**Background**

Builders of small assembly and test machines need a compact electric slider. It moves a gripper, probe or fixture over a short stroke, either level or upright. The maker is a components firm with its own machining, grinding, pressing, moulding and assembly lines. It also buys from foundries, forges, profile mills, spring and gear makers, heat treaters, coaters and electronics houses. Expected volume is 6,000 a year.

**Goals**

- Stroke: 100 mm.
- Thrust: 93 N rated up to 300 mm/s, 125 N peak.
- Speed: 900 mm/s with nothing on the carriage. These maxima need not coincide.
- Payload: 9 kg level, 2.5 kg upright. An upright load must stay put when power fails.
- Static load: 317 N down on the tool face, 150 mm to one side of the centre line.
- Return to a taught position within 0.03 mm.
- The motor can be exchanged on the machine without resetting the rest of the drive.

**Constraints**

- Body 52 mm wide, to suit existing machine beds. Whole unit, without its cable, within 290 x 130 x 55 mm (length, width, height) and 2.2 kg.
- Tool face: four M4 on 26 x 30 mm and two 4 H7 holes on a 26 x 19 mm diagonal.
- Underside: two rows of four M4, 24 mm apart at 50 mm pitch, with a 4 H7 hole and slot 100 mm apart on one row.
- Rear end: four M4 on 37 x 41 mm, for a flat bracket.
- Supply 24 V from an outside controller, through one cable.
- Indoor air up to 40 °C, IP20. Falling dust must be kept off the guide at every carriage position.

The designer's answer:

## What the loads ask for

Three cases size the slider.

- **Side load.** 317 N at 150 mm is a roll moment of 47.5 N m. It governs the guide and the carriage.
- **Thrust with speed.** 93 N and 900 mm/s have to come from one transmission ratio.
- **Power failure upright.** 2.5 kg plus about 0.25 kg of carriage weighs 27 N and must not sink.

## Fitting the drive into 290 mm

The body is 220 mm long. That is 106 mm of travel (3 mm spare at each end), a 66 mm carriage, the nut's 5 mm flange, two 4 mm buffers, and bearing bosses reaching 15 and 20 mm inside.

| Choice | Option | At the brief's limits | Result |
|---|---|---|---|
| Motor place | in line | 234 mm body and housings + 148.5 mm motor unit = 382.5 mm | too long |
| | under the body | 50 + 42 mm high | too high |
| | beside, folded back | 260.5 x 118 x 50 mm | chosen |
| Transmission | belt on the carriage, same pulley | 93 N x 8.9 mm = 0.83 N m | more than a 42 mm motor's 0.55 N m |
| | plain screw | a 10 mm thread rubs at 2.4 m/s at 4,500 rpm | heat and wear |
| | ball screw, 12 mm lead | 0.20 N m, 4,500 rpm | chosen |
| Guide | bought 12 mm miniature rail, 13 mm high | on a 7 mm floor it lifts the screw 6.5 mm: 56.5 mm high | too high |
| | ball tracks built into the body | 50 mm high | chosen |

A 6 mm lead would need 9,000 rpm. A 20 mm lead would need 0.33 N m for the rated thrust.

## Torque from motor to nut

At 90 % screw efficiency, 93 N takes 93 x 0.012 / (2π x 0.9) = 0.20 N m, and 125 N takes 0.27 N m. A 42 mm hybrid stepper holds 0.55 N m. The next frame, 57 mm, is higher than the whole slider may be. The belt can therefore run 1:1.

Two 28-tooth pulleys at 64 mm centres take a 184 mm belt (2 x 64 + 56), and leave 10 mm between motor and body. The belt is tensioned by pulling the pulley holder outward with 25 N, or 12.5 N in each span. Rated torque pulls 22 N at the pitch radius, so the slack span keeps about 1.4 N. Peak torque pulls 30 N and the slack span goes loose. The pull on the holder must therefore rise above 30 N, and tooth skip at peak must be tested.

A spring-applied brake of 0.24 N m sits on the motor's rear shaft. The 27 N upright load turns the screw with 0.05 N m, so the brake has more than four times what it needs. The belt lies between brake and screw, so a broken belt would let the load down. Before release the brake must move to the screw's front end, where it holds without belt or motor, with its leads still in the one cable and a plug in them, so that the motor unit still comes off. Still to be worked out are the screw's end through the front housing, the brake's seat there (the brake reaches 43.5 mm up, the housing 40 mm, and its wall is 4 mm thick), the cover, and the leads' way past the body to the end cap.

## Changing the motor without touching the belt

The pulley runs on its own shaft in two flanged bearings, so belt pull never reaches the motor. An Oldham coupling joins the two shafts. The motor housing slides over a 31 mm spigot round the coupling, and one cone-point screw locks it. The screw's seat lies 0.15 mm off, which draws the joint shut. The coupling disc has 0.25 mm of play at each face, so this pull puts no thrust on the shafts. Until the brake sits on the screw, an upright load must be propped first, because the brake leaves with the motor.

Home is found by the motor's electrical zero, and 0.9° of turn moves it 0.03 mm. A hub locked on a flat would stand at another angle to that zero on each motor, so the motor's hub clamps round a plain shaft. With one phase held, it is clamped square to the motor. A dummy spigot then holds its tenon in line with the lock screw's seat while the motor housing is screwed down, within the 0.5° that its screws' play gives. Play of 0.03 mm on the 16 mm tenon (0.11°), 0.05 mm at the seat, once on the dummy and once on the machine (2 x 0.18°), and 5 % of a 1.8° step (0.09°) make 0.56°. Old and new motor could thus differ by 1.12°, or 0.037 mm, which is too much. So the housing is held turned clockwise, seen from the end cap, both times the lock screw is tightened. The seat's play then lies on the same side and cancels, which leaves 0.20° for each motor, and 0.40° or 0.013 mm between two.

## Carrying 47.5 N m between two ball rows

The rows lie 38 mm apart. The loaded one carries 47.5 / 0.038 + 317 / 2 = 1,410 N. With 17 to 20 balls sharing it at 50°, each ball takes 92 to 108 N. Hardened bars with gothic-arch tracks are bonded into aluminium grooves. A gauge bar holds them while the bond sets, so the 0.05 mm bond line takes up groove error.

The carriage passes the top slot on a 9.6 mm neck, 40.6 mm long, which sees 77 MPa if its whole length carries. The nut's bore leaves a thin wall under its front part. If only the 22.3 mm behind that bore carried, the neck would see 140 MPa. The table floor, 4.2 mm thick, is just as highly stressed. With the tool's load taken at the screw lines, the floor sees 1,987 N x 8.2 mm over 119 mm³, or 137 MPa. 6063-T6 yields at about 170 MPa. A thicker floor would lift the dust strip and the tool face, for which the 55 mm allowed leave 5 mm.

## Holding the screw true

An angular contact pair locates the screw at the rear. The front bearing floats, so warming does not load the screw. Two dowels, in a hole and a slot, place each end housing on the base.

## A closed slot that still lets the carriage through

A 0.1 mm spring strip lies on magnets over the 11 mm slot. Inside the carriage it rises 6.4 mm over a guide, and sprung shoes lay it down again. At its 25 mm bend radius it sees about 380 MPa, reversed on every pass, so its life is to be tested.

## Pieces and processes

At 6,000 a year, dies and moulds are justified.

| Pieces | Material | Process | What it asks of the shape |
|---|---|---|---|
| Base, carriage, side covers, motor sleeve | 6063-T6 | extruded, milled, anodised | constant section; rail grooves milled |
| Track bars | 100Cr6 | milled, hardened, ground | straight bars |
| End housings, belt case, pulley holder, motor housing | A380 | die-cast, machined, painted | draft; stock on seats |
| Bearing retainer | 6061-T6 | turned | pilots cut in one chucking |
| Pulley shaft, screw spacer | 303 | turned | shaft flats milled after |
| Belt cover, strip clamps | 304 | stamped | flat |
| Dust strip | 301 spring | stamped | slotted ends |
| Brake plate | S235 | stamped, bored, zinc | bore and recess in one set-up |
| Turn caps, ball guides, strip guide, shoes | acetal | moulded | sliding faces |
| Carriage cover; end cap | ABS; PC-ABS | moulded | drafted thin walls |
| Buffers | TPU | moulded | squeezed ring grips the bore |
| Shoe springs | 304 | coiled | closed ends |
| Encoder board | FR4 | etched, placed | flat, four screw holes |
| Strain relief, connector boot | CR rubber | moulded | strips off a core |

Ball screw, balls, bearings, belt, pulleys, motor, coupling, brake, code wheel, sensor, regulator, connectors, magnets and fasteners are bought.

## One cable, nothing electrical on the carriage

Motor phases, brake, encoder and its 24 V share one 8 mm cable into the end cap. It ends in a plug on the encoder board, with a loop that lets the cap come 50 mm away. The encoder takes 0.1 A at 5 V, which a switching regulator on the board makes from the 24 V. A linear one would turn 19 V x 0.1 A = 1.9 W into heat inside the sleeve; at 85 % this one adds 0.09 W. A 200-line wheel gives 800 counts a turn, or 0.015 mm. There is no home switch. The controller pushes gently against a buffer and backs off to the motor's next electrical zero.

## Assembly and service

1. Bond the bars, gauge the tracks and choose the ball size.
2. Fill the carriage with balls on the bench and slide it into the base off a dummy channel.
3. Pass screw and nut in from the front. Fit rear housing, bearing pair, lock nut and retainer.
4. Run the carriage to the rear, where the screw centres the nut, and tighten the nut.
5. Fit front housing, belt case, pulley holder and belt. Tension the belt and close the cover.
6. Plug on the finished motor unit. Fit side covers, strip, shoes and carriage cover.

## Check against the brief

The model does not yet have the brake's move, which is due before release: it still has the brake on the motor's rear shaft.

| Target | Verdict |
|---|---|
| Stroke 100 mm | met, 3 mm spare at each end |
| 93 N to 300 mm/s | torque and belt suffice at standstill; at speed to be tested |
| 125 N peak | to be tested: belt's slack span goes loose until the holder is pulled with more than 30 N |
| 900 mm/s empty | to be tested: motor torque at 4,500 rpm |
| 9 kg level | met with its centre over the middle of the tool face: 44 N on each ball row |
| 2.5 kg upright, power off | missed if the belt breaks, until the brake sits on the screw; while the belt is whole the brake holds, 0.24 against 0.05 N m; the drop before the brake closes is to be tested |
| 317 N at 150 mm | to be tested: table floor and neck have about 1.2 on yield. Ball contact is estimated at 2,100 MPa; the static limit is 4,200 |
| Return within 0.03 mm | to be tested; one count is 0.015 mm. The encoder, on the motor, doesn't see the ball nut's play, so the screw's order must limit it |
| Motor exchange | met for the mechanics: one screw, and the brake's plug once the brake has moved; belt untouched. Home without a new setting is to be tested: with the hub at its gauged angle, two motors differ by up to 0.013 mm of the 0.03 mm allowed if the housing is held turned clockwise at each locking, but by up to 0.037 mm if it is not |
| Size | met: 260.5 x 118 x 50 mm, body 52 mm; with the brake in front 260.5 + 22 = 282.5 mm long, and whether its screw heads and cover fit in the 7.5 mm left is to be checked |
| 2.2 kg | 1.95 kg estimated; to be weighed |
| Tool, bed and bracket holes | met: tool 26 x 30 and 26 x 19 mm, bed 24 x 50 mm with hole and slot 100 mm apart, bracket 37 x 41 mm; rear pads stand 0.5 mm above the belt cover |
| 24 V, one cable | met: the encoder's 5 V is made from 24 V on its board |
| 40 °C air | to be tested: the encoder board shares its sleeve with motor and brake |
| IP20, dust | IP20 met: the carriage cover's mouth is 6.5 mm high, too low for the 12.5 mm probe; strip sealing to be tested |

design.py (build123d, millimetres) builds the pieces and their assembly, and ends with product, the parts list, where each made piece names the folder of its shop programs. Its other words: bodies: what moves as one, the first standing still; joins: how the copies of a body hold; joints: a tree, each at 0 in the pose drawn; stops: copies that meet at the end of a range; couples: gears, screws, belts and cables; cables: drawn only; order: each copy with the way it comes from, and how far; show: about six seconds of the product at work; stands: false if it is held, hung or bolted down; mounted: what a wall, door or bench holds; bends: pressed aside as the other moves; carries: the load of its use; yearly: how many are made in a year; spec: the ratings, loads, sizes and flows of such a product; drives: what moves each axis; tools: tool points with their payload; unit: two parts of one bought reducer or screw. Part 1 of 3:

FILE: design.py
"""Electric slider, 52 mm body, 100 mm stroke, with its stepper folded back beside it."""
import math

from build123d import *

# y runs along the travel, from the base's front end to the belt case. An outline is a list of corners (x, z, radius).

# Threads: pitch, and clearance hole
PITCH = {2: 0.4, 2.5: 0.45, 3: 0.5, 4: 0.7}
CLEAR = {2: 2.4, 2.5: 2.9, 3: 3.4}
LEAD_IN = 0.4  # chamfer at the mouth of each seat
STOCK = 0.4  # left on a casting where it is machined

# Axes
AXIS_Z = 25  # screw and motor above the underside
MOTOR_X = 64
STROKE, OVERTRAVEL, LEAD = 100, 3, 12
CAR_Y = 130.5

# Base
BASE_L, BASE_W = 220, 52
BASE_H, LEDGE_Z, LEDGE_X, FLOOR_Z, TROUGH_X = 22.5, 21, 22.7, 7, 19.5
MOUNT_X, MOUNT_PITCH = 12, 50  # M4 rows in the underside, for 7 mm of screw at most
MOUNT_HOLES = [(side * MOUNT_X, BASE_L / 2 + k * MOUNT_PITCH) for side in (-1, 1) for k in (-1.5, -0.5, 0.5, 1.5)]
PIN_D, SLOT_L = 4, 5  # H7 holes and slot that locate base and tool
BASE_PIN, BASE_SLOT = (MOUNT_X, BASE_L / 2 - MOUNT_PITCH), (MOUNT_X, BASE_L / 2 + MOUNT_PITCH)
END_SCREWS = [(x, z) for x in (-22, 22) for z in (4.5, 18)]
END_TAP = 8
DOWELS, DOWEL_D, DOWEL_L = [(-MOUNT_X, 3.5), (MOUNT_X, 3.5)], 3, 10  # at each end; they put both of the screw's bearings on the guide's axis
FRONT_DOWEL, REAR_DOWEL = 7.5, 5  # how deep they sit in the base
DOWEL_TIGHT, DOWEL_FREE, DOWEL_SLOT = DOWEL_D - 0.02, DOWEL_D + 0.02, DOWEL_D + 0.6  # holes in the base; hole and slot in each housing
DOWEL_PILOT, DOWEL_BLIND, REAM_ROOM = DOWEL_D - 0.2, DOWEL_L - FRONT_DOWEL + 0.2, 0.5  # blind in the front housing

# Ball guide
BALL_D, BALLS = 3, 47  # in each circuit
ROW_X, ROW_Z, TURN_R = 19, 12, 3
RETURN_X, RETURN_D, TURN_D = ROW_X - 2 * TURN_R, 3.5, 3.3
RETURN_EDGE, PORT_FLARE = 0.2, [(3.6, 0), (2.9, 1.2)]  # bore and turn both widen where they meet
ARCH_R, CONTACT_ANGLE = 0.52 * BALL_D, 50  # gothic arch: two arcs, each touched this far off the level
PRELOAD = 0.001  # at each flank; the balls are sorted in steps of 0.002 and chosen to the gauged tracks
TRACK_RELIEF = (1.5, 2.1)  # width and floor of the slot between the flanks, in which the scoop's tongue runs
RUN_IN = [(3.64, 0), (3.03, 1.5), (2.98, 6)]  # lead-in and crown of the carriage's tracks: diameter, distance from the end
RAIL_T, RAIL_W, RAIL_GAP = 2.9, 5, 0.4  # the gap is from the ball's centre to the rail's face
BOND = 0.05  # epoxy behind and beside each rail
RAIL_BACK = RAIL_GAP + RAIL_T
GROOVE_BACK, GROOVE_W = RAIL_BACK + BOND, RAIL_W + 2 * BOND
BASE_RAIL_L = BASE_L - 1
CAP_T, CAP_R, CAP_HALF, CAP_TAB, CAP_X = 5.7, 2.7, 3, 3, ROW_X + 0.1
CAP_CORNERS = (2.5, 3.3)  # lower and upper inner corner; the upper one clears the nut's flange and the heads of its screws
CAP_SCREW, CAP_TAP = (16, 17.4), 6
CAP_PEGS, PEG_D, PEG_L, PEG_PLAY = [(16, 21.3), (8, 10.7)], 2, 2, 0.02  # on either side of the balls' way, in reamed holes
SCOOP_R, SCOOP_TIP, TONGUE_TIP, TONGUE_PLAY = 1.25, 3, 1.3, 0.2  # a ball first touches the turn's wall just past the tongue's tip, at 18 degrees
SPOOL_R, SPOOL_H, SPOOL_GRIP = 2.3, 4.2, 0.04  # the inner guide's flanges are tight in its cap, across and on their rims

# Carriage
CAR_L, CAR_X, CAR_BOTTOM, CAR_SHOULDER, NECK_X = 66, 18.5, 7.8, 37.3, 4.8
TABLE_Z, CHANNEL_Z, BOSS_Z, TOOL_Z = 40.8, 45, 46, 50
TOOL_X, TOOL_Y, TOOL_PIN_Y = 13, 15, 9.5
PAD_W, PAD_IN, PAD_OUT = 6.8, 4.8, 20.3
TOOL_HOLES = [(x, y) for x in (-TOOL_X, TOOL_X) for y in (-TOOL_Y, TOOL_Y)]
TOOL_PINS, TOOL_PIN_DEPTH = [(TOOL_X, TOOL_PIN_Y), (-TOOL_X, -TOOL_PIN_Y)], 6
TOOL_SINK = 4.6  # chamfered mouths of all six holes
HOOD_SCREWS = [(-TOOL_X, 0), (TOOL_X, 0)]
HOOD_L, HOOD_W, HOOD_TOP, HOOD_R, HOOD_WALL = 94, 47, 49.4, 3.5, 1.5
BAND_W, BAND_H, MOUTH_W, MOUTH_Z, SINK_D = 17.4, 0.3, 18.4, 46.5, 5.8
TRAVEL = (BASE_L / 2 - STROKE / 2 - OVERTRAVEL, BASE_L / 2 + STROKE / 2 + OVERTRAVEL)

# Ball screw, its bearings and the buffers
SCREW_D, SCREW_ROOM = 10, 13
NUT_D, NUT_L, FLANGE_W, FLANGE_T, NUT_TAP = 20, 30, 23, 5, 8
NUT_ROOM = NUT_D + 0.3  # the nut centres itself on the screw before its flange is tightened
NUT_SCREWS, NUT_SINK = [(x, z) for x in (-9, 9) for z in (-9, 9)], 3  # their heads lie flush in the flange, so the buffer has its whole height to give
BUFFER_D, BUFFER_BORE, BUFFER_H, BUFFER_PLUG, BUFFER_RING = 19, 11.5, 4, 4, 0.25
FRONT_STOP, REAR_STOP = TRAVEL[0] - CAR_L / 2 - FLANGE_T - BUFFER_H, TRAVEL[1] + CAR_L / 2 + BUFFER_H  # faces of the two bearing bosses
SMALL_BORE, SMALL_D, SMALL_W = 6, 15, 5  # bearing 696
PAIR_BORE, PAIR_D, PAIR_W = 8, 22, 7  # bearing 708
FAR_Y, PAIR_Y = 4, 203  # front faces of the far bearing and of the pair
CLIP_GROOVE, CLIP_W, CLIP_T = 5.7, 0.8, 0.7  # DIN 471 6 x 0.7
LOCK_Y, PULLEY_Y = 232, 239
LOCK_W, LOCK_D, LOCK_T, LOCK_NOSE, LOCK_SCREW = 14, 17, 6.5, 13, 4  # bearing lock nut RN8
SPACER_D, SPACER_EDGE, SPACER_L = 11.5, 0.3, LOCK_Y - PAIR_Y - 2 * PAIR_W
FLAT_DEPTH = 0.5

# Side covers and dust strip
DECK_Z, DECK_T, SIDE_X, SIDE_R, SIDE_WALL = 40, 2, 24.2, 2.5, 1.4
SIDE_L, SLOT_X, NOTCH_X, NOTCH_L = BASE_L - 0.4, 5.5, 9, 8.2
MAGNET_W, MAGNET_T, MAGNET_L = 3, 0.8, 202
SIDE_SCREW_X, SIDE_SCREW_Y, CLAMP_SCREW_X, CLAMP_SCREW_Y = 13, 4.3, 4.5, 1  # y from each end of the base
CLAMP_W, CLAMP_L, CLAMP_T, CLAMP_R = 18.5, 9.4, 1, 1.5
STRIP_W, STRIP_T, STRIP_PAST = 18, 0.1, 3.4
STRIP_SET = 1.2  # centre-to-centre length of the slots in which its slack is set
HUMP_H, HUMP_R, HUMP_ANGLE, SHOE_Y = 6.4, 25, 22, 42  # the strip's way through the carriage
HUMP_ARC = (HUMP_R * math.sin(math.radians(HUMP_ANGLE)), HUMP_R * (1 - math.cos(math.radians(HUMP_ANGLE))))
HUMP_TOP = SHOE_Y - 2 * HUMP_ARC[0] - (HUMP_H - 2 * HUMP_ARC[1]) / math.tan(math.radians(HUMP_ANGLE))
SHOE_BOTTOM, SHOE_FLOOR, SHOE_TOP, SHOE_BACK, RIB_Z = 40.9, 41.9, 45.8, 3.5, 41.4
SPRING_X, SPRING_D, SPRING_WIRE, SPRING_FREE, SPRING_PEG = 5, 3.5, 0.35, 9, 2.5
SPRING_L = HOOD_TOP - HOOD_WALL - SHOE_FLOOR

# End housings
FRONT_T, REAR_T, HOUSING_X, RAMP, RAMP_TOP = 4, 10, 24.6, (3.9, 9), 45
SHELF_X, SHELF_Z, SHELF_L, SEAT_X, SEAT_R = 16.8, 33.5, 8, 7.4, 1.6
DECK_TAP, CLAMP_SCREW_L = 6, 5
FRONT_BOSS_D, REAR_BOSS_D, FAR_FLOOR, FAR_ROOM = 21.5, 27.6, 2.5, 12.5
HEAD_ROOM, FRONT_SINK, REAR_SINK = 6.2, 1.8, 6  # counterbores
SHOULDER_D, RELIEF = 18.5, 0.5  # the shoulder bears on the outer ring only
PAIR_SEAT, PAIR_WAY = PAIR_D + 0.01, 22.5  # behind the pair the bore is wider: the clamp's threads open there, and its screws end above it
WAY_STEP = (PAIR_WAY - PAIR_SEAT) / 2
WAY_L = BASE_L + REAR_T - PAIR_Y - 2 * PAIR_W - WAY_STEP
RETAINER_D, RETAINER_T, RETAINER_BORE, NOSE_D, NOSE_L = 34, 4, 18, 20.4, 5
RETAINER_GAP = 0.7  # under its flange, so that the nose bears on the outer rings whatever their width (ISO 492, matched rings)
RETAINER_L = BASE_L + REAR_T + RETAINER_GAP - PAIR_Y - 2 * PAIR_W
RETAINER_SCREWS, REAR_TAP = [(x, z) for x in (-10, 10) for z in (-10, 10)], 6.5
CASE_SCREWS = [(-18.5, 10), (18.5, 10), (-8.8, -18), (8.8, -18)]

# Belt case
CASE_Y, CASE_T, CASE_END, CASE_HALF, CASE_R = BASE_L + REAR_T, 25, 25.5, 24.5, 2.5
CASE_WALL, CASE_FLOOR, LID_T = 2, 3, 1
FOOT_IN, FOOT_OUT, FOOT_Z, FOOT_H = 13.5, 23.5, 17, 1.5  # four pads for mounting from behind, proud of the cover and its screws
FOOT_HOLES, FOOT_TAP = [(x, z) for x in (-18.5, 18.5) for z in (-20.5, 20.5)], 8
LID_SCREWS, LID_TAP = [(-21.3, 0), (MOTOR_X + 21.3, 0), (MOTOR_X / 2, -20.3), (MOTOR_X / 2, 20.3)], 6
LID_SINK, LID_HOLE, LID_MOUTH = 5.6, 4.2, 4  # countersink and hole in the cover, chamfer of the thread under it
BOLTS, BOLT_TAP = [(x, z) for x in (-7.5, 7.5) for z in (-17, 17)], 7.5  # hold the pulley holder
SLIDE_IN, SLIDE_OUT, HUB_WAY = 5, 0.5, 23  # tensioning travel; slid in, 182 of the belt's 184 reach over a flange
TEETH, BELT_PITCH, BELT_W = 28, 2, 6
PITCH_R = TEETH * BELT_PITCH / (2 * math.pi)
PULLEY_FLANGE, PULLEY_FACE, PULLEY_L, PULLEY_HUB, PULLEY_SCREW = 1, 7, 14.5, 14, 11.8

# Motor unit, about the motor's axis
HOLDER_Y, HOUSING_Y, SLEEVE_Y, END_T = 218.5, 191, 77.5, 7.5
HOLDER_T, HOUSING_L, SLEEVE_L, TAPER_FROM = CASE_Y - HOLDER_Y, HOLDER_Y - HOUSING_Y, HOUSING_Y - SLEEVE_Y, 13
SLEEVE_SIZE, NECK_SIZE, HOLDER_SIZE = (28, 28, 23.5, 9), (26.8, 23, 22.2, 7.5), (26.7, 24, 22.5, 8)  # inner side, outer side, half height, length of the crown
SLEEVE_WALL, GROOVES, GROOVE_D = 1.4, [-17.5 + 2 * k for k in range(5)], 1
TIES, TIE_L, TIE_TAP, PORT_D = [(-24.6, 20.1), (24.6, -17.3)], 125, 9, 5.8
END_WALL, END_FLOOR, END_SEAT, END_LIP, TIE_ROOM = 2.7, 2.4, 3.5, 2.5, 3.3
UNIT_LOCK_Y, UNIT_LOCK_SINK, UNIT_LOCK_L = 5, 4, 8  # the cone-point screw that locks the motor unit on the holder's spigot
DIMPLE_D, DIMPLE_HOLE, DIMPLE_PULL, CONE_TIP = 2.6, 1.5, 0.15, 0.75  # its seat lies off toward the holder, so it draws the joint shut
WEB_T, HUB_D, HUB_L = 3, 20.6, 16
SPIGOT_D, SPIGOT_BORE, SPIGOT_H, SPIGOT_ROOM, RIB_W = 31, 26, 25.5, 0.4, 5  # a tube round the coupling, borne by four ribs of the housing
DIMPLE_Y = UNIT_LOCK_Y + DIMPLE_PULL - HOUSING_L
RIM_D, RIM_T, COLLAR_D = 17, 1.2, 8.2  # flange of bearing F696; the shaft's collar
COUPLING_D, COUPLING_Y, COUPLING_HUB, COUPLING_DISC, COUPLING_SCREW = 16, 193, 8, 7, 3
COUPLING_PLAY = 0.25  # at each face of the disc, so that the lock screw shuts the housings' joint and puts no thrust on the shafts
HUB_SLIT, HUB_ARM, HUB_GRIP, HUB_SCREW_L = 0.8, 5.6, (2, 5.2), 6  # the motor's hub clamps round a plain shaft: slit, length of its arms, seat and offset of its M2.5 screw
DISC_Y = COUPLING_Y + COUPLING_HUB + COUPLING_PLAY
HUB_END = DISC_Y + COUPLING_DISC + COUPLING_PLAY + COUPLING_HUB
SHAFT_Y = HUB_END - COUPLING_HUB + 0.5
SHAFT_L = PULLEY_Y + PULLEY_L - SHAFT_Y
COLLAR = (HUB_END - SHAFT_Y, HOLDER_Y - RIM_T - SHAFT_Y)
SHAFT_CLIP, SHAFT_FLATS = HOLDER_Y + HUB_L + RIM_T + 0.1 - SHAFT_Y, (6.5, 6)
MOTOR_W, MOTOR_L, MOTOR_CORNER, MOTOR_CAP, MOTOR_SHAFT, PILOT_D, MOTOR_PAD = 42, 48, 4.5, 8, 5, 22, 0.5  # NEMA 17
MOTOR_SCREWS = [(x, z) for x in (-15.5, 15.5) for z in (-15.5, 15.5)]
MOTOR_Y = HOUSING_Y - MOTOR_PAD
BRAKE_D, BRAKE_L, BRAKE_FLANGE, BRAKE_DISC, BRAKE_GAP = 37, 22, 2, 3, 0.15
PLATE_T, PLATE_R, PLATE_BORE, PLATE_SEAT, PLATE_SINK = 5, 6, PILOT_D + 0.04, BRAKE_D + 0.04, 1  # on the motor's rear pilot; its recess centres the brake
BRAKE_SCREWS = [(16 * math.cos(math.radians(a)), 16 * math.sin(math.radians(a))) for a in (0, 120, 240)]
PLATE_Y, PLATE_EDGE = MOTOR_Y - MOTOR_L - PLATE_T, 0.3
BRAKE_Y = PLATE_Y + PLATE_SINK
STANDOFF_L, STANDOFF_STUD, BOARD_W, BOARD_T, BOARD_R, BOARD_HOLE = 35, 10, 40, 1.6, 4.5, 3.2
BOARD_Y = PLATE_Y - STANDOFF_L
WHEEL_D, WHEEL_HUB, WHEEL_SCREW, WHEEL_GAP, SENSOR_AT = 24, 10, 3.6, 4, (14, 0)
CABLE_X, CABLE_D = -13.5, 8
SOCKETS = {"Cable": (CABLE_X, 0, 5, 16), "Motor": (0, 14, 10, 4.5), "Brake": (0, -14, 6, 4.5)}  # x, z, width, height
SOCKET_H, PLUG_H = 6, 8
REGULATOR_W, REGULATOR_H, REGULATOR_AT = 12, 4, (1, 0)  # between the sockets
RELIEF_L, RELIEF_D, RELIEF_TIP, RELIEF_NECK, RIBS, RIB_PITCH = 19.5, 11.4, 10.6, 10.4, 5, 3.2
RELIEF_COLLAR, COLLAR_T = 13.2, 1.4  # bears on the end cap when the cable is pushed
RELIEF_SQUARE, RELIEF_FLANGE, KEY_RIB = 15, 2.5, 1.6  # its square flange lies between two ribs of the cap, against twist
TAIL_D, TAIL_L, TAIL_SQUEEZE = 11, 4, 0.3  # a cable tie squeezes the relief's tail on the cable

# The plug at the cable's end
BOOT_AT, BOOT_TURN = (-58.2, 50.8, 6.5), -15
BOOT_ROWS = [(0, 10.4, 10.4, 5), (17, 12.6, 11, 5), (36, 22.5, 12.6, 4), (41, 28, 13, 3), (62, 26.8, 12.4, 2.2)]  # y, width, height, radius
PLUG_W, PLUG_T, PLUG_FROM, PLUG_TO = 24.6, 9.6, 48, 71
LABEL_AT, LABEL_TURN, LABEL_L = (-49, -3.2, 4.4), 44, 11

MID, LOW, HIGH = Align.CENTER, Align.MIN, Align.MAX
UP, DOWN = (MID, MID, LOW), (MID, MID, HIGH)
REAR, FRONT, ABOVE, RIGHT, LEFT = (0, 1, 0), (0, -1, 0), (0, 0, 1), (1, 0, 0), (-1, 0, 0)


def across(y):
    """The plane square to the travel at y."""
    return Plane.XZ.offset(-y)


def facing(side, y, spots=((0, 0),), x=0, z=0):
    """Places at y whose own z points to the rear (1) or to the front (-1)."""
    return [Location((x + u, y, z + v), (-90 * side, 0, 0)) for u, v in spots]


def outline(corners):
    with BuildSketch() as shape:
        Polygon(*[c[:2] for c in corners], align=None)
        for x, y, radius in corners:
            if radius:
                fillet(shape.vertices().sort_by_distance((x, y, 0))[0], radius)
    return shape.sketch


def both_sides(half):
    return [*half, *[(-x, z, r) for x, z, r in half[::-1]]]


def over_and_under(half):
    return [*half, *[(x, -z, r) for x, z, r in half[::-1]]]


def oblong(x0, x1, z0, z1, r):
    return outline([(x0, z0, r), (x1, z0, r), (x1, z1, r), (x0, z1, r)])


def disc(d, x=0, z=0):
    with BuildSketch() as shape:
        with Locations((x, z)):
            Circle(d / 2)
    return shape.sketch


def turned(profile):
    """A body of revolution about z from (diameter, z) corners."""
    with BuildPart() as body:
        revolve(Plane.XZ * outline([(d / 2, z, 0) for d, z in profile]), Axis.Z)
    return body.part


def drilled_depth(d, depth):
    return depth + 2 * PITCH[d]


def tapped(d, depth):
    """The room of a blind thread and of its drill, down from z = 0."""
    core, deep = d - PITCH[d], drilled_depth(d, depth)
    return turned([(0, 0), (d, 0), (d, -depth), (core, -depth), (core, -deep), (0, -deep)])


def seat(d, depth, edge=LEAD_IN):
    """The room of a bore with its lead-in, down from z = 0."""
    return turned([(0, 0), (d + 2 * edge, 0), (d, -edge), (d, -depth), (0, -depth)])


def sink(d):
    """The room of a 90 degree countersink, down from z = 0."""
    return turned([(0, 0), (d, 0), (0, -d / 2)])


def cored(section, y, way, depth, draft, radius=0.8):
    """A drafted pocket or boss that starts at y, with its far edge rounded."""
    with BuildPart() as core:
        extrude(across(y) * section, amount=depth, dir=way, taper=draft)
        if radius:
            fillet(core.faces().sort_by(Axis((0, 0, 0), way))[-1].edges(), radius)
    return core.part


# ---------------------------------------------------------------- base and ball guide

def base_section(stock=0):
    """A U with a hollow floor; stock narrows the rail grooves, which are milled."""
    side, low, high, back = BASE_W / 2, ROW_Z - GROOVE_W / 2 + stock, ROW_Z + GROOVE_W / 2 - stock, ROW_X + GROOVE_BACK - stock
    half = [(8, 0.4, 0), (8.4, 0, 0), (side, 0, 1), (side, LEDGE_Z - 1, 1), (side - 1, LEDGE_Z, 1), (LEDGE_X, LEDGE_Z, 0), (LEDGE_X, BASE_H, 0.5), (TROUGH_X, BASE_H, 0.5),
            (TROUGH_X, high, 0), (back, high, 0), (back, low, 0), (TROUGH_X, low, 0), (TROUGH_X, 8.6, 1), (17, FLOOR_Z, 1)]
    with BuildSketch() as section:
        add(outline(both_sides(half)))
        for x0, x1 in ((-18.8, -15.5), (-7.5, 7.5), (15.5, 18.8)):  # hollows
            add(oblong(x0, x1, 2.1, 5.3, 1), mode=Mode.SUBTRACT)
    return section.sketch


def make_base():
    with BuildPart() as base:
        extrude(across(0) * base_section(), amount=BASE_L, dir=REAR)
        with Locations(*MOUNT_HOLES):
            Cylinder(2, FLOOR_Z, align=UP, mode=Mode.SUBTRACT)
        with BuildSketch():
            with Locations(BASE_PIN):
                Circle(PIN_D / 2)
            with Locations(BASE_SLOT):
                SlotOverall(SLOT_L, PIN_D, rotation=90)
        extrude(amount=FLOOR_Z, mode=Mode.SUBTRACT)
        with Locations(*facing(-1, 0, END_SCREWS), *facing(1, BASE_L, END_SCREWS)):
            add(tapped(3, END_TAP), mode=Mode.SUBTRACT)
        for side, y, depth in ((-1, 0, FRONT_DOWEL), (1, BASE_L, REAR_DOWEL)):
            with Locations(*facing(side, y, DOWELS)):
                Cylinder(DOWEL_TIGHT / 2, depth + 1, align=DOWN, mode=Mode.SUBTRACT)
    return base.part


def arch_centres():
    """Of the upper and the lower flank, about the ball's centre."""
    off, angle = ARCH_R - BALL_D / 2 + PRELOAD, math.radians(CONTACT_ANGLE)
    return [(-off * math.cos(angle), -side * off * math.sin(angle)) for side in (1, -1)]


def arch():
    """The room between the two flanks of a track."""
    with BuildSketch() as room:
        upper, lower = arch_centres()
        with Locations(upper):
            Circle(ARCH_R)
        with Locations(lower):
            Circle(ARCH_R, mode=Mode.INTERSECT)
    return room.sketch


def rail(length):
    """The balls run along y; the rail lies at +x of them."""
    with BuildPart() as bar:
        with BuildSketch(Plane.XZ):
            with Locations((RAIL_GAP, 0)):
                Rectangle(RAIL_T, RAIL_W, align=(LOW, MID))
            add(arch(), mode=Mode.SUBTRACT)
            Rectangle(TRACK_RELIEF[1], TRACK_RELIEF[0], align=(LOW, MID), mode=Mode.SUBTRACT)
        extrude(amount=length / 2, both=True)
    return bar.part


def make_base_rail():
    return rail(BASE_RAIL_L)


def make_carriage_rail():
    with BuildPart() as bar:
        add(rail(CAR_L))
        with Locations(*facing(1, -CAR_L / 2), *facing(-1, CAR_L / 2)):
            add(turned([(0, 0), *RUN_IN, (0, RUN_IN[-1][1])]), mode=Mode.SUBTRACT)
    return bar.part


def carriage_section(stock=0):
    """Guide block, neck through the slot, and a table with the strip's channel between its pads."""
    low, high, back = ROW_Z - GROOVE_W / 2 + stock, ROW_Z + GROOVE_W / 2 - stock, ROW_X - GROOVE_BACK + stock
    outer, inner, top = TOOL_X + PAD_W / 2, TOOL_X - PAD_W / 2, TOOL_Z + stock
    half = [(16.6, CAR_BOTTOM, 0.5), (CAR_X, 9, 0.5), (CAR_X, low, 0), (back, low, 0), (back, high, 0), (CAR_X, high, 0), (CAR_X, 24, 1), (12.3, 28, 2), (12.3, 35.8, 1),
            (10.8, CAR_SHOULDER, 1), (NECK_X, CAR_SHOULDER, 0.6), (NECK_X, TABLE_Z, 0.6), (outer, TABLE_Z, 0.5), (outer, top, 0), (inner, top, 0), (inner, CHANNEL_Z, 0.4)]
    with BuildSketch() as section:
        add(outline(both_sides(half)))
        add(disc(SCREW_ROOM, 0, AXIS_Z), mode=Mode.SUBTRACT)
    return section.sketch


def pair(spot):
    return [(-spot[0], spot[1]), spot]


PEG_HOLES = [spot for peg in CAP_PEGS for spot in pair(peg)]


def make_carriage():
    end = CAR_L / 2
    with BuildPart() as carriage:
        extrude(across(-end) * carriage_section(), amount=CAR_L, dir=REAR)
        with Locations((0, -end - PAD_OUT, CAR_SHOULDER), (0, end + PAD_OUT, CAR_SHOULDER)):  # table and neck end where the strip dips
            Box(BASE_W, CAR_L, TOOL_Z, align=UP, mode=Mode.SUBTRACT)
        with Locations((0, 0, BOSS_Z)):
            Box(BASE_W, 2 * PAD_IN, TOOL_Z, align=UP, mode=Mode.SUBTRACT)
        with Locations(Plane.XY.offset(TOOL_Z)):
            with Locations(*TOOL_HOLES):
                Cylinder(2, TOOL_Z - TABLE_Z, align=DOWN, mode=Mode.SUBTRACT)
            with Locations(*HOOD_SCREWS):
                Cylinder(1.5, TOOL_Z - TABLE_Z, align=DOWN, mode=Mode.SUBTRACT)
            with Locations(*TOOL_PINS):
                Cylinder(PIN_D / 2, TOOL_PIN_DEPTH, align=DOWN, mode=Mode.SUBTRACT)
            with Locations(*TOOL_HOLES, *TOOL_PINS):
                add(sink(TOOL_SINK), mode=Mode.SUBTRACT)
        with Locations(*facing(-1, -end, z=AXIS_Z)):
            add(seat(NUT_ROOM, NUT_L + 1), mode=Mode.SUBTRACT)
        with Locations(*facing(1, end, z=AXIS_Z)):
            add(seat(SMALL_D, BUFFER_PLUG + 0.5), mode=Mode.SUBTRACT)
        with Locations(*facing(-1, -end, NUT_SCREWS, z=AXIS_Z)):
            add(tapped(3, NUT_TAP), mode=Mode.SUBTRACT)
        for side in (-1, 1):
            with Locations(*facing(side, side * end, pair((RETURN_X, ROW_Z)))):
                add(seat(RETURN_D, end, RETURN_EDGE), mode=Mode.SUBTRACT)
            with Locations(*facing(side, side * end, pair(CAP_SCREW))):
                add(tapped(2, CAP_TAP), mode=Mode.SUBTRACT)
            with Locations(*facing(side, side * end, PEG_HOLES)):
                add(seat(PEG_D, PEG_L + REAM_ROOM, RETURN_EDGE), mode=Mode.SUBTRACT)
                Cylinder(PEG_D / 2 - 0.1, PEG_L + 2 * REAM_ROOM, align=DOWN, mode=Mode.SUBTRACT)
    return carriage.part


def port_flare():
    """Widens the mouth of a turn, which faces -y."""
    return facing(1, 0)[0] * turned([(0, 0), *PORT_FLARE, (0, PORT_FLARE[-1][1])])


def turn_room():
    """The balls' half turn in a cap, with the seat of the inner guide."""
    with BuildPart() as room:
        with BuildSketch(Plane.XZ):
            Rectangle(TURN_R, TURN_D, align=(LOW, MID))
            with Locations((TURN_R, 0)):
                Circle(TURN_D / 2)
            Rectangle(SPOOL_R, SPOOL_H, align=(LOW, MID))
        revolve(axis=Axis.Z, revolution_arc=180)
        with Locations((-TURN_R, 0, 0)):
            add(port_flare())
    return Pos(ROW_X - TURN_R, 0, ROW_Z) * room.part


def tongue_section():
    half = TRACK_RELIEF[0] / 2 - TONGUE_PLAY
    return oblong(ROW_X, ROW_X + TRACK_RELIEF[1] - TONGUE_PLAY, ROW_Z - half, ROW_Z + half, 0.2)


def make_turn_cap_right():
    """On the carriage's rear face, at +x. Its scoop runs in the base rail's track, and the tongue ahead of it reaches under the balls in the slot."""
    (x, top), (inner, low) = CAP_PEGS
    bottom, left = ROW_Z - CAP_HALF, RETURN_X - CAP_R
    with BuildPart() as cap:
        body = outline([(left, bottom, CAP_CORNERS[0]), (CAP_X, bottom, 0.4), (CAP_X, ROW_Z + CAP_HALF, 0.4), (left, ROW_Z + CAP_HALF, CAP_CORNERS[1])])
        extrude(across(0) * body, amount=CAP_T, dir=REAR, taper=1)
        for tab in (oblong(x - 2.5, x + 2.5, ROW_Z, top + 2, 2), oblong(inner - 2, x, bottom, 2 * low - bottom, 1.6)):
            extrude(across(0) * tab, amount=CAP_TAB, dir=REAR, taper=1)
        extrude(across(SCOOP_TIP) * disc(2 * SCOOP_R, ROW_X, ROW_Z), amount=CAP_T - SCOOP_TIP, dir=REAR, taper=1)
        extrude(across(TONGUE_TIP) * tongue_section(), amount=CAP_T - TONGUE_TIP, dir=REAR, taper=0.5)
        with Locations(*facing(-1, 0, CAP_PEGS)):
            add(turned([(0, 0), (PEG_D - PEG_PLAY, 0), (PEG_D - PEG_PLAY, PEG_L - 0.3), (PEG_D - 0.6, PEG_L), (0, PEG_L)]))
        extrude(across(0) * disc(CLEAR[2], *CAP_SCREW), amount=CAP_TAB, dir=REAR, mode=Mode.SUBTRACT)
        add(turn_room(), mode=Mode.SUBTRACT)
    return cap.part


def make_turn_cap_left():
    with BuildPart() as cap:
        add(mirror(make_turn_cap_right(), about=Plane.YZ, mode=Mode.PRIVATE))
    return cap.part


def make_ball_guide():
    """Half a spool that the balls turn round; its flanges are pressed into the cap."""
    with BuildPart() as guide:
        with BuildSketch(Plane.XZ):
            Rectangle(SPOOL_R + SPOOL_GRIP / 2, SPOOL_H + SPOOL_GRIP, align=(LOW, MID))
            with Locations((TURN_R, 0)):
                Circle(TURN_D / 2, mode=Mode.SUBTRACT)
        revolve(axis=Axis.Z, revolution_arc=180)
        with Locations((-TURN_R, 0, 0), (TURN_R, 0, 0)):
            add(port_flare(), mode=Mode.SUBTRACT)
    return guide.part


def ball_places():
    """Both circuits, evenly filled: (x, y) about the carriage's middle."""
    turn, places = math.pi * TURN_R, []
    for k in range(BALLS):
        half, s = divmod((k + 0.25) * 2 * (CAR_L + turn) / BALLS, CAR_L + turn)
        angle = max(s - CAR_L, 0) / TURN_R
        u, y = TURN_R * math.cos(angle), min(s, CAR_L) - CAR_L / 2 + TURN_R * math.sin(angle)
        places.append((ROW_X - TURN_R + (-u if half else u), -y if half else y))
    return [(side * x, y) for side in (1, -1) for x, y in places]


def make_buffer():
    """Its head stands on z = 0; the plug below is held in a bore by a ring that is squeezed"""
    d, ring, c = SMALL_D + 0.08, SMALL_D + 2 * BUFFER_RING, LEAD_IN
    with BuildPart() as buffer:
        add(turned([(BUFFER_BORE, -BUFFER_PLUG), (d - 2 * c, -BUFFER_PLUG), (ring, 1.4 - BUFFER_PLUG), (ring, 2 - BUFFER_PLUG), (d, 2.6 - BUFFER_PLUG), (d, 0),
                    (BUFFER_D, 0), (BUFFER_D - 0.2, BUFFER_H - c), (BUFFER_D - 1, BUFFER_H), (BUFFER_BORE, BUFFER_H)]))
    return buffer.part


# ---------------------------------------------------------------- covers and dust strip

def side_cover_section():
    inner, foot, rebate = SIDE_X - SIDE_WALL, LEDGE_Z + 0.3, SLOT_X + MAGNET_W + 0.2
    return outline([(inner, foot, 0.4), (SIDE_X, foot, 0.4), (SIDE_X, DECK_Z, SIDE_R), (rebate, DECK_Z, 0), (rebate, DECK_Z - MAGNET_T, 0), (SLOT_X, DECK_Z - MAGNET_T, 0),
                    (SLOT_X, DECK_Z - DECK_T, 0.4), (inner, DECK_Z - DECK_T, SIDE_R - SIDE_WALL)])


def make_side_cover():
    with BuildPart() as cover:
        extrude(across(-SIDE_L / 2) * side_cover_section(), amount=SIDE_L, dir=REAR)
        with BuildSketch(Plane.XY.offset(DECK_Z)):
            with Locations((0, -SIDE_L / 2), (0, SIDE_L / 2)):  # room for the clamps' seats
                RectangleRounded(2 * NOTCH_X, 2 * (NOTCH_L + SEAT_R), SEAT_R)
            with Locations((SIDE_SCREW_X, SIDE_SCREW_Y - BASE_L / 2), (SIDE_SCREW_X, BASE_L / 2 - SIDE_SCREW_Y)):
                Circle(CLEAR[3] / 2)
        extrude(amount=-DECK_T, mode=Mode.SUBTRACT)
    return cover.part


def strip_line(y0, y1):
    """The strip's underside from y0 to y1, about the carriage's middle, as (y, z)."""
    (run, rise), top = HUMP_ARC, DECK_Z + HUMP_H
    with BuildLine() as line:
        Line((-HUMP_TOP, top), (HUMP_TOP, top))
        for side, end in ((-1, y0), (1, y1)):
            crest = TangentArc((side * HUMP_TOP, top), (side * (HUMP_TOP + run), top - rise), tangent=(side, 0))
            foot = TangentArc((side * SHOE_Y, DECK_Z), (side * (SHOE_Y - run), DECK_Z + rise), tangent=(-side, 0))
            Line(crest @ 1, foot @ 1)
            Line(foot @ 0, (end, DECK_Z))
    return line.edges()


def under_strip(y0, y1):
    """All that lies under the strip, seen from the side."""
    with BuildSketch() as shape:
        with BuildLine():
            add(strip_line(y0, y1))
            Polyline((y0, DECK_Z), (y0, 0), (y1, 0), (y1, DECK_Z))
        make_face()
    return shape.sketch


STRIP_ENDS = (-STRIP_PAST - CAR_Y, BASE_L + STRIP_PAST - CAR_Y)
CLAMP_SCREWS = [(x, y) for y in (CLAMP_SCREW_Y, BASE_L - CLAMP_SCREW_Y) for x in (-CLAMP_SCREW_X, CLAMP_SCREW_X)]
SIDE_SCREWS = [(x, y) for y in (SIDE_SCREW_Y, BASE_L - SIDE_SCREW_Y) for x in (-SIDE_SCREW_X, SIDE_SCREW_X)]


def make_dust_strip():
    """A flat spring strip."""
    below = under_strip(*STRIP_ENDS)
    with BuildSketch() as side:
        with Locations((0, STRIP_T)):
            add(below)
        add(below, mode=Mode.SUBTRACT)
    with BuildPart() as strip:
        extrude(Plane.YZ * side.sketch, amount=STRIP_W / 2, both=True)
        with BuildSketch(Plane.XY.offset(DECK_Z)):
            with Locations(*[(x, y - CAR_Y) for x, y in CLAMP_SCREWS]):
                SlotCenterToCenter(STRIP_SET, CLEAR[3], rotation=90)
        extrude(amount=STRIP_T, mode=Mode.SUBTRACT)
    return strip.part


def make_strip_clamp():
    with BuildPart() as clamp:
        with BuildSketch():
            RectangleRounded(CLAMP_W, CLAMP_L, CLAMP_R)
            with Locations(*pair((CLAMP_SCREW_X, 0))):
                Circle(CLEAR[3] / 2, mode=Mode.SUBTRACT)
        extrude(amount=CLAMP_T)
    return clamp.part


def make_strip_guide():
    """A saddle in the carriage's channel, hooked over both ends of the table"""
    hook, end, foot = PAD_OUT + 0.25, PAD_OUT + 1.75, CHANNEL_Z - 1.5
    with BuildSketch() as side:
        add(outline(both_sides([(hook, CHANNEL_Z, 0), (hook + 0.05, foot, 0.3), (end - 0.05, foot, 0.3), (end, CHANNEL_Z, 0), (end - 0.1, TOOL_Z, 0)])))
        add(under_strip(*STRIP_ENDS), mode=Mode.INTERSECT)
    with BuildPart() as guide:
        extrude(Plane.YZ * side.sketch, amount=TOOL_X - PAD_W / 2 - 0.4, both=True)
    return guide.part


def make_strip_shoe():
    """A sprung tray that lays the strip back on the magnets; its nose shows in the cover's mouth."""
    nose, ear, skid_r = HOOD_L / 2 - SHOE_Y - 0.3, HOOD_L / 2 - SHOE_Y - HOOD_WALL - 0.3, HUMP_R - 1
    plan = outline(both_sides([(10.8, -SHOE_BACK, 0.5), (10.8, ear, 0.4), (STRIP_W / 2, ear, 0.3), (STRIP_W / 2, nose, 0.5)]))
    with BuildPart() as shoe:
        with BuildSketch(Plane.YZ):
            with Locations((0, DECK_Z + STRIP_T + skid_r)):
                Circle(skid_r)
            Rectangle(2 * SHOE_BACK - 1.4, SHOE_BOTTOM, align=(MID, LOW), mode=Mode.INTERSECT)
        extrude(amount=STRIP_W / 2 - 0.5, both=True)
        extrude(Pos(0, 0, SHOE_BOTTOM) * plan, amount=SHOE_TOP - SHOE_BOTTOM, taper=1)
        fillet([e for e in shoe.edges() if abs(e.center().Z - SHOE_BOTTOM) < 0.01 and abs(e.center().Y) < 3 and abs(e.center().X) < 8.7], 0.3)
        extrude(Pos(0, 0, SHOE_TOP) * oblong(-8, 8, 1.2 - SHOE_BACK, nose - 1.6, 1.2), amount=SHOE_FLOOR - SHOE_TOP, taper=1, mode=Mode.SUBTRACT)
        fillet(shoe.edges().filter_by(Plane.XY).filter_by_position(Axis.Z, SHOE_FLOOR - 0.01, SHOE_FLOOR + 0.01), 0.4)
        with BuildSketch(Plane.XY.offset(SHOE_FLOOR)):
            with Locations(*pair((SPRING_X, 0))):
                Circle(SPRING_PEG / 2)
        extrude(amount=1.5, taper=4)
    return shoe.part


def make_shoe_spring():
    with BuildPart() as spring:
        Cylinder(SPRING_D / 2, SPRING_L, align=UP)
        Hole(SPRING_D / 2 - SPRING_WIRE)
    return spring.part


def hood(inset):
    """The carriage cover's body, or the room in it."""
    half, top, end = HOOD_W / 2 - inset, HOOD_TOP - inset, HOOD_L / 2 - inset
    with BuildPart() as body:
        extrude(across(-end) * outline(both_sides([(half, TABLE_Z, 0), (half - 0.4, top, HOOD_R - inset)])), amount=2 * end, dir=REAR)
        extrude(Pos(0, 0, TABLE_Z) * oblong(-half - 1, half + 1, -end, end, 0), amount=TOOL_Z - TABLE_Z, taper=1.5, mode=Mode.INTERSECT)
        fillet([e for e in body.edges() if abs(e.center().Y) > end - 1 and e.center().Z > TABLE_Z + 1], 0.7)
    return body.part


def hood_mouth():
    return outline(both_sides([(MOUTH_W / 2 + 0.3, TABLE_Z, 0), (MOUTH_W / 2, MOUTH_Z, 0.4)]))


def make_carriage_cover():
    ceiling, rib = HOOD_TOP - HOOD_WALL, SHOE_Y - SHOE_BACK - 0.55
    with BuildPart() as cover:
        add(hood(0))
        extrude(Pos(0, 0, HOOD_TOP) * oblong(-BAND_W / 2, BAND_W / 2, 1 - HOOD_L / 2, HOOD_L / 2 - 1, 0), amount=BAND_H, taper=15)
        add(hood(HOOD_WALL), mode=Mode.SUBTRACT)
        extrude(across(-HOOD_L / 2) * hood_mouth(), amount=HOOD_L, dir=REAR, mode=Mode.SUBTRACT)
        with BuildSketch(Plane.XY.offset(ceiling)):  # the shoes slide between these ribs and the end walls
            with Locations((0, -rib), (0, rib)):
                Rectangle(22, 0.9)
        extrude(amount=RIB_Z - ceiling, taper=0.6)
        fillet([e for e in cover.edges() if abs(e.center().Z - ceiling) < 0.01 and abs(abs(e.center().Y) - rib) < 1 and abs(e.center().X) < 12], 0.25)
        with BuildSketch(Plane.XY.offset(ceiling)):  # screw bosses
            with Locations(*HOOD_SCREWS):
                Circle(3.2)
        extrude(amount=BOSS_Z - ceiling, taper=3)
        with BuildSketch(Plane.XY.offset(ceiling)):  # cups for the springs, low enough for the shoes to rise
            with GridLocations(2 * SPRING_X, 2 * SHOE_Y, 2, 2):
                Circle(SPRING_D / 2 + 1)
                Circle(SPRING_D / 2 + 0.1, mode=Mode.SUBTRACT)
        extrude(amount=-1, taper=1.5)
        with BuildSketch(Plane.XY.offset(HOOD_TOP)):  # windows for the four pads
            with GridLocations(2 * TOOL_X, PAD_IN + PAD_OUT, 2, 2):
                Rectangle(PAD_W + 0.6, PAD_OUT - PAD_IN + 0.6)
        extrude(amount=-HOOD_WALL, taper=2, mode=Mode.SUBTRACT)
        with Locations(*[(x, y, HOOD_TOP) for x, y in HOOD_SCREWS]):
            CounterSinkHole(CLEAR[3] / 2, SINK_D / 2, counter_sink_angle=90)
    return cover.part


# ---------------------------------------------------------------- end housings

def housing_section(top, radius=3.3, inset=0):
    side = BASE_W / 2 - inset
    return outline(both_sides([(side, 0.5 + inset, 1.6), (side, LEDGE_Z - 0.5, 3), (HOUSING_X - inset, BASE_H + 0.5, 3), (HOUSING_X - inset, top, radius)]))


def shelf_section():
    """What carries side covers and strip clamp, as cast."""
    wing, top = DECK_Z - DECK_T + STOCK + 0.2, DECK_Z + STOCK
    return outline(both_sides([(SHELF_X, SHELF_Z, 1.5), (SHELF_X, wing, 1), (SEAT_X + STOCK + 0.2, wing, 0.5), (SEAT_X + STOCK + 0.2, top, 0.8)]))


def deck_cuts(way, reach):
    """Milled seats and threads for side covers and clamp. The shelf points along way; the top is faced as far as reach."""
    with BuildPart() as cuts:
        extrude(Pos(0, 0, DECK_Z) * oblong(-BASE_W, BASE_W, *sorted((-way * reach, way * (SHELF_L + 1))), 0), amount=STOCK + 0.2)
        for side in (-1, 1):
            wing = oblong(*sorted((side * SEAT_X, side * (SHELF_X + 3))), *sorted((0, way * (SHELF_L + 3))), SEAT_R)
            extrude(Pos(0, 0, DECK_Z - DECK_T) * wing, amount=DECK_T)
        with Locations(*[(x, way * CLAMP_SCREW_Y, DECK_Z) for x in (-CLAMP_SCREW_X, CLAMP_SCREW_X)], *[(x, way * SIDE_SCREW_Y, DECK_Z - DECK_T) for x in (-SIDE_SCREW_X, SIDE_SCREW_X)]):
            add(tapped(3, DECK_TAP))
    return cuts.part


def roots(part):
    """Where boss and shelf spring from a housing's joint face."""
    return part.edges().filter_by(Plane.XZ).filter_by_position(Axis.Y, -0.01, 0.01).filter_by_position(Axis.X, -SHELF_X, SHELF_X).filter_by_position(Axis.Z, FLOOR_Z, SHELF_Z + 0.1)


def dowel_seats():
    """A hole and a slot for the base's two dowels."""
    with BuildSketch() as shape:
        with Locations(DOWELS[0]):
            Circle(DOWEL_FREE / 2)
        with Locations(DOWELS[1]):
            SlotOverall(DOWEL_SLOT, DOWEL_FREE)
    return shape.sketch


def cast_front_housing():
    with BuildPart() as casting:
        add(cored(housing_section(DECK_Z + STOCK + 0.05), 0, FRONT, FRONT_T, 2.5, 1))
        add(cored(shelf_section(), 0, REAR, SHELF_L, 2, 0))
        add(cored(disc(FRONT_BOSS_D, 0, AXIS_Z), 0, REAR, FRONT_STOP, 1.5, 0.6))
        fillet(roots(casting.part), 0.6)
        add(cored(disc(SMALL_D - 2 * STOCK, 0, AXIS_Z), FRONT_STOP, FRONT, FRONT_STOP - FAR_FLOOR - STOCK, 2.8, 0), mode=Mode.SUBTRACT)
        add(cored(disc(FAR_ROOM, 0, AXIS_Z), FAR_FLOOR + STOCK, FRONT, FAR_FLOOR + STOCK + 0.5, 5, 0.4), mode=Mode.SUBTRACT)
    return casting.part


def make_front_housing():
    with BuildPart() as housing:
        add(cast_front_housing())
        with Locations(*facing(1, FRONT_STOP, z=AXIS_Z)):
            add(seat(SMALL_D + 0.01, FRONT_STOP - FAR_FLOOR), mode=Mode.SUBTRACT)
        with Locations(*facing(-1, -FRONT_T, END_SCREWS)):
            CounterBoreHole(CLEAR[3] / 2, HEAD_ROOM / 2, FRONT_SINK, FRONT_T)
        extrude(across(0) * dowel_seats(), amount=DOWEL_BLIND, dir=FRONT, mode=Mode.SUBTRACT)
        extrude(across(0) * disc(DOWEL_PILOT, *DOWELS[0]), amount=DOWEL_BLIND + REAM_ROOM, dir=FRONT, mode=Mode.SUBTRACT)
        add(deck_cuts(1, FRONT_T), mode=Mode.SUBTRACT)
    return housing.part


def cast_rear_housing():
    back, boss, pair_y = REAR_T + STOCK, BASE_L - REAR_STOP, PAIR_Y - BASE_L
    rows = [(0, DECK_Z + STOCK + 0.05, 3.3, 0.28), (RAMP[0], DECK_Z + STOCK + 0.15, 3.3, 0.17), (RAMP[1], RAMP_TOP, 6, 0.04), (back, RAMP_TOP + 0.05, 6, 0)]
    pocket = [(11.6, 6.2, 1.4), (17.3, 6.2, 1.4), (17.3, 9.4, 1.4), (23.3, 9.4, 1.4), (23.3, 13.2, 1.4), (17.3, 13.2, 1.4), (17.3, 22.8, 1.4), (22.3, 22.8, 1.4), (22.3, 31.3, 1.4),
              (15.9, 31.3, 1), (15.9, 38, 1.4), (12.7, 38, 1.4), (12.7, 32.6, 1.4), (14, 30, 1.4), (14, 11.5, 1), (11.6, 11.5, 1.3)]
    with BuildPart() as casting:
        loft([across(y) * housing_section(top, radius, inset) for y, top, radius, inset in rows], ruled=True)
        add(cored(shelf_section(), 0, FRONT, SHELF_L, 2, 0))
        add(cored(disc(REAR_BOSS_D, 0, AXIS_Z), 0, FRONT, boss, 1.2, 1))
        fillet(roots(casting.part), 0.6)
        add(cored(disc(PAIR_D - STOCK, 0, AXIS_Z), back, FRONT, back - pair_y - STOCK, 1.9, 0.6), mode=Mode.SUBTRACT)
        add(cored(disc(SCREW_ROOM + 0.6, 0, AXIS_Z), pair_y + STOCK, FRONT, boss + pair_y + STOCK, 5, 0), mode=Mode.SUBTRACT)
        add([cored(disc(HEAD_ROOM + 0.4, *spot), back, FRONT, REAR_SINK + STOCK, 3.8, 0) for spot in END_SCREWS], mode=Mode.SUBTRACT)
        pockets = (outline(pocket), outline([(-x, z, r) for x, z, r in pocket]), oblong(-5.6, 5.6, 2.8, 11.2, 1.6))  # cored from behind
        add([cored(section, back, FRONT, back - 3.2, 3.7, 0.7) for section in pockets], mode=Mode.SUBTRACT)
        add([cored(disc(2.3, x, AXIS_Z + z), back, FRONT, 5, 4.3, 0) for x, z in RETAINER_SCREWS + CASE_SCREWS], mode=Mode.SUBTRACT)
    return casting.part


def make_rear_housing():
    depth = BASE_L + REAR_T - PAIR_Y
    with BuildPart() as housing:
        add(cast_rear_housing())
        split(bisect_by=across(REAR_T))
        with Locations(*facing(1, REAR_T, z=AXIS_Z)):
            add(seat(PAIR_WAY, WAY_L), mode=Mode.SUBTRACT)
            with Locations((0, 0, -WAY_L)):
                add(seat(PAIR_SEAT, depth - WAY_L, WAY_STEP), mode=Mode.SUBTRACT)
            Cylinder(SHOULDER_D / 2, depth + RELIEF, align=DOWN, mode=Mode.SUBTRACT)
        with Locations(*facing(1, REAR_T, END_SCREWS)):
            Hole(CLEAR[3] / 2, REAR_T)
        extrude(across(0) * dowel_seats(), amount=REAR_T, dir=REAR, mode=Mode.SUBTRACT)
        with Locations(*facing(1, REAR_T, RETAINER_SCREWS + CASE_SCREWS, z=AXIS_Z)):
            add(tapped(3, REAR_TAP), mode=Mode.SUBTRACT)
        add(deck_cuts(-1, RAMP[0]), mode=Mode.SUBTRACT)
    return housing.part


RETAINER_PILOT, RETAINER_RIM = PAIR_WAY - 0.04, RETAINER_D - 0.04


def make_bearing_retainer():
    """Clamps the pair's outer rings; its rim pilots the belt case"""
    nose, c = NOSE_L - RETAINER_L, LEAD_IN
    with BuildPart() as retainer:
        add(turned([(RETAINER_BORE, -RETAINER_L), (NOSE_D, -RETAINER_L), (NOSE_D, nose - 1), (RETAINER_PILOT, nose), (RETAINER_PILOT, 0), (RETAINER_RIM, 0),
                    (RETAINER_RIM, RETAINER_T - c), (RETAINER_RIM - 2 * c, RETAINER_T), (RETAINER_BORE, RETAINER_T)]))
        with Locations(*[(x, y, RETAINER_T) for x, y in RETAINER_SCREWS]):
            Hole(CLEAR[3] / 2, RETAINER_T)
    return retainer.part


SPACER_BORE = PAIR_BORE + 0.03


def make_screw_spacer():
    with BuildPart() as spacer:
        Cylinder(SPACER_D / 2, SPACER_L, align=UP)
        chamfer(spacer.edges().filter_by(GeomType.CIRCLE), SPACER_EDGE)
        Hole(SPACER_BORE / 2)
    return spacer.part


# ---------------------------------------------------------------- belt case

def slots(spots, width):
    """Slots in which the pulley holder slides to tension the belt."""
    with BuildSketch() as shape:
        with Locations(*[(MOTOR_X + x + (SLIDE_OUT - SLIDE_IN) / 2, z) for x, z in spots]):
            SlotCenterToCenter(SLIDE_IN + SLIDE_OUT, width)
    return shape.sketch


def cast_belt_case():
    left, right, top, mid, boss = CASE_WALL - CASE_END, MOTOR_X + CASE_END - CASE_WALL, CASE_HALF - CASE_WALL, MOTOR_X / 2, 3.2
    near, far, low = LID_SCREWS[0][0] + 3, LID_SCREWS[1][0] - 3, LID_SCREWS[3][1] - boss
    room = outline(over_and_under([(near, boss, 3), (left, boss, 1.8), (left, FOOT_Z, 1.8), (-FOOT_IN, FOOT_Z, 3), (-FOOT_IN, top, 1.8), (FOOT_IN, top, 1.8), (FOOT_IN, FOOT_Z, 3),
                                   (FOOT_OUT, FOOT_Z, 3), (FOOT_OUT, top, 1.8), (mid - boss, top, 1.8), (mid - boss, low, 3), (mid + boss, low, 3), (mid + boss, top, 1.8),
                                   (right, top, 1.8), (right, boss, 1.8), (far, boss, 3)]))
    feet = [[(-CASE_END, FOOT_Z, 0), (-FOOT_IN, FOOT_Z, 3), (-FOOT_IN, CASE_HALF, 0), (-CASE_END, CASE_HALF, CASE_R)], [(FOOT_IN, FOOT_Z, 3), (FOOT_OUT, FOOT_Z, 3), (FOOT_OUT, CASE_HALF, 0), (FOOT_IN, CASE_HALF, 0)]]
    with BuildPart() as casting:
        add(cored(oblong(-CASE_END, MOTOR_X + CASE_END, -CASE_HALF, CASE_HALF, CASE_R), CASE_T, FRONT, CASE_T + STOCK, 1, 1.4))
        add(cored(room, CASE_T, FRONT, CASE_T - CASE_FLOOR, 2.1), mode=Mode.SUBTRACT)
        add([cored(outline([(x, side * z, r) for x, z, r in foot]), CASE_T, REAR, FOOT_H + STOCK, 5, 0) for foot in feet for side in (-1, 1)])
        leads = [cored(disc(3.2, *spot), CASE_T + FOOT_H + STOCK, FRONT, 7, 3.6, 0) for spot in FOOT_HOLES]
        ways = (disc(RETAINER_D - 1.5 * STOCK), slots([(0, 0)], HUB_WAY + 0.6), *slots(BOLTS, CLEAR[3] + 0.6).faces())
        add(leads + [cored(section, CASE_FLOOR, FRONT, CASE_FLOOR + STOCK, 5.2, 0) for section in ways], mode=Mode.SUBTRACT)
    return casting.part

def make_belt_case():
    with BuildPart() as case:
        add(cast_belt_case())
        split(bisect_by=across(0), keep=Keep.BOTTOM)
        split(bisect_by=across(CASE_T + FOOT_H))
        with Locations(*facing(-1, 0)):
            add(seat(RETAINER_D, CASE_FLOOR + 1), mode=Mode.SUBTRACT)
        with Locations(*facing(-1, 0, CASE_SCREWS)):
            Hole(CLEAR[3] / 2, CASE_FLOOR)
        with Locations(*facing(1, CASE_T, LID_SCREWS)):
            add(tapped(3, LID_TAP), mode=Mode.SUBTRACT)
            add(sink(LID_MOUTH), mode=Mode.SUBTRACT)
        with Locations(*facing(1, CASE_T + FOOT_H, FOOT_HOLES)):
            add(tapped(4, FOOT_TAP), mode=Mode.SUBTRACT)
    return case.part


LID_EDGE, LID_GAP = 0.1, 0.3
LID_OUTLINE = over_and_under([(LID_EDGE - CASE_END, FOOT_Z - LID_GAP, 1), (LID_GAP - FOOT_IN, FOOT_Z - LID_GAP, 3), (LID_GAP - FOOT_IN, CASE_HALF - LID_EDGE, 0.6), (FOOT_IN - LID_GAP, CASE_HALF - LID_EDGE, 0.6),
                              (FOOT_IN - LID_GAP, FOOT_Z - LID_GAP, 3), (FOOT_OUT + LID_GAP, FOOT_Z - LID_GAP, 3), (FOOT_OUT + LID_GAP, CASE_HALF - LID_EDGE, 0.6), (MOTOR_X + CASE_END - LID_EDGE, CASE_HALF - LID_EDGE, CASE_R)])


def make_belt_cover():
    with BuildPart() as cover:
        extrude(outline(LID_OUTLINE), amount=LID_T, dir=ABOVE)
        with Locations(*[(x, y, LID_T) for x, y in LID_SCREWS]):
            CounterSinkHole(LID_HOLE / 2, LID_SINK / 2, counter_sink_angle=90)
    return cover.part


# ---------------------------------------------------------------- motor unit

def unit_corners(size, inset=0):
    """The motor unit's section: flat toward the body, crowned toward the outside."""
    inner, outer, half, crown = size
    drop, lean = crown * math.tan(math.radians(20)), inset * math.tan(math.radians(10))
    return over_and_under([(inset - inner, half - inset, 3 - inset), (outer - crown - lean, half - inset, 4.2 * crown - inset), (outer - inset, half - drop - 0.7 * inset, 2.5 - inset)])


def unit_section(size, inset=0):
    return outline(unit_corners(size, inset))


def bossed_room(left, right, half):
    """The room in the holder, round the four bolt bosses."""
    (x, z), r = BOLTS[-1], 3.7
    return outline(over_and_under([(-left, half, 5.5), (-x - r, half, 1.7), (-x - r, z - r, 3.5), (r - x, z - r, 3.5), (r - x, half, 1.7), (x - r, half, 1.7), (x - r, z - r, 3.5), (x + r, z - r, 3.5), (x + r, half, 1.7), (right, half, 4.2)]))


def ribbed_room(left, right, half):
    """The room in the motor housing, round the four ribs that bear on the spigot."""
    w, crest = RIB_W / 2, SPIGOT_D / 2 - STOCK
    return outline(over_and_under([(-crest, w, 0.9), (-left, w, 1.7), (-left, half, 5.5), (-w, half, 1.7), (-w, crest, 0.9), (w, crest, 0.9), (w, half, 1.7), (right, half, 4.2), (right, w, 1.7), (crest, w, 0.9)]))


def cast_pulley_holder():
    back, end = HOLDER_T + STOCK, HUB_L + STOCK
    with BuildPart() as casting:
        add(cored(unit_section(HOLDER_SIZE), back, FRONT, back + STOCK, 1.5, 1.2))
        add(cored(bossed_room(24, 21, 19.8), back, FRONT, back - WEB_T, 3.3), mode=Mode.SUBTRACT)
        add(cored(disc(HUB_D), WEB_T, REAR, end - WEB_T, 1.5, 0.6))
        fillet([edge for edge in casting.edges().filter_by(GeomType.CIRCLE) if abs(edge.radius - HUB_D / 2) < 0.01], 0.8)
        add(cored(disc(SPIGOT_D + 4 * STOCK), -STOCK, FRONT, SPIGOT_H - STOCK, 1.1, 0))
        fillet([edge for edge in casting.edges().filter_by(GeomType.CIRCLE) if abs(edge.radius - SPIGOT_D / 2 - 2 * STOCK) < 0.01], 0.8)
        add(cored(disc(SPIGOT_BORE), -SPIGOT_H, REAR, SPIGOT_H - STOCK, 2), mode=Mode.SUBTRACT)
        add(cored(disc(SMALL_D - STOCK), end, FRONT, end + STOCK, 2.4, 0), mode=Mode.SUBTRACT)
    return casting.part


HOLDER_SPIGOT, HUB_CLEAR, RIM_SEAT = SPIGOT_D - 0.04, 22, 20


def make_pulley_holder():
    with BuildPart() as holder:
        add(cast_pulley_holder())
        split(bisect_by=across(HUB_L))
        with Locations(*facing(1, HOLDER_T)):  # joint face toward the belt case
            add(turned([(HUB_CLEAR, 0), (80, 0), (80, 1), (HUB_CLEAR, 1)]), mode=Mode.SUBTRACT)
        with Locations(*facing(-1, 0)):  # joint face, spigot and flange seat toward the motor
            add(turned([(HOLDER_SPIGOT, 0), (80, 0), (80, SPIGOT_H), (HOLDER_SPIGOT - 2 * LEAD_IN, SPIGOT_H), (HOLDER_SPIGOT, SPIGOT_H - LEAD_IN)]), mode=Mode.SUBTRACT)
            Cylinder(RIM_SEAT / 2, 1, align=UP, mode=Mode.SUBTRACT)
            add(seat(SMALL_D, HUB_L), mode=Mode.SUBTRACT)
        with Locations(*facing(1, HUB_L)):
            add(seat(SMALL_D, 1), mode=Mode.SUBTRACT)
        with Locations(*facing(1, HOLDER_T, BOLTS)):
            add(tapped(3, BOLT_TAP), mode=Mode.SUBTRACT)
        with Locations((0, DIMPLE_Y, HOLDER_SPIGOT / 2)):
            CounterSinkHole(DIMPLE_HOLE / 2, DIMPLE_D / 2, HOLDER_SPIGOT / 4, counter_sink_angle=90)
    return holder.part


JOURNAL_D = SMALL_BORE - 0.01
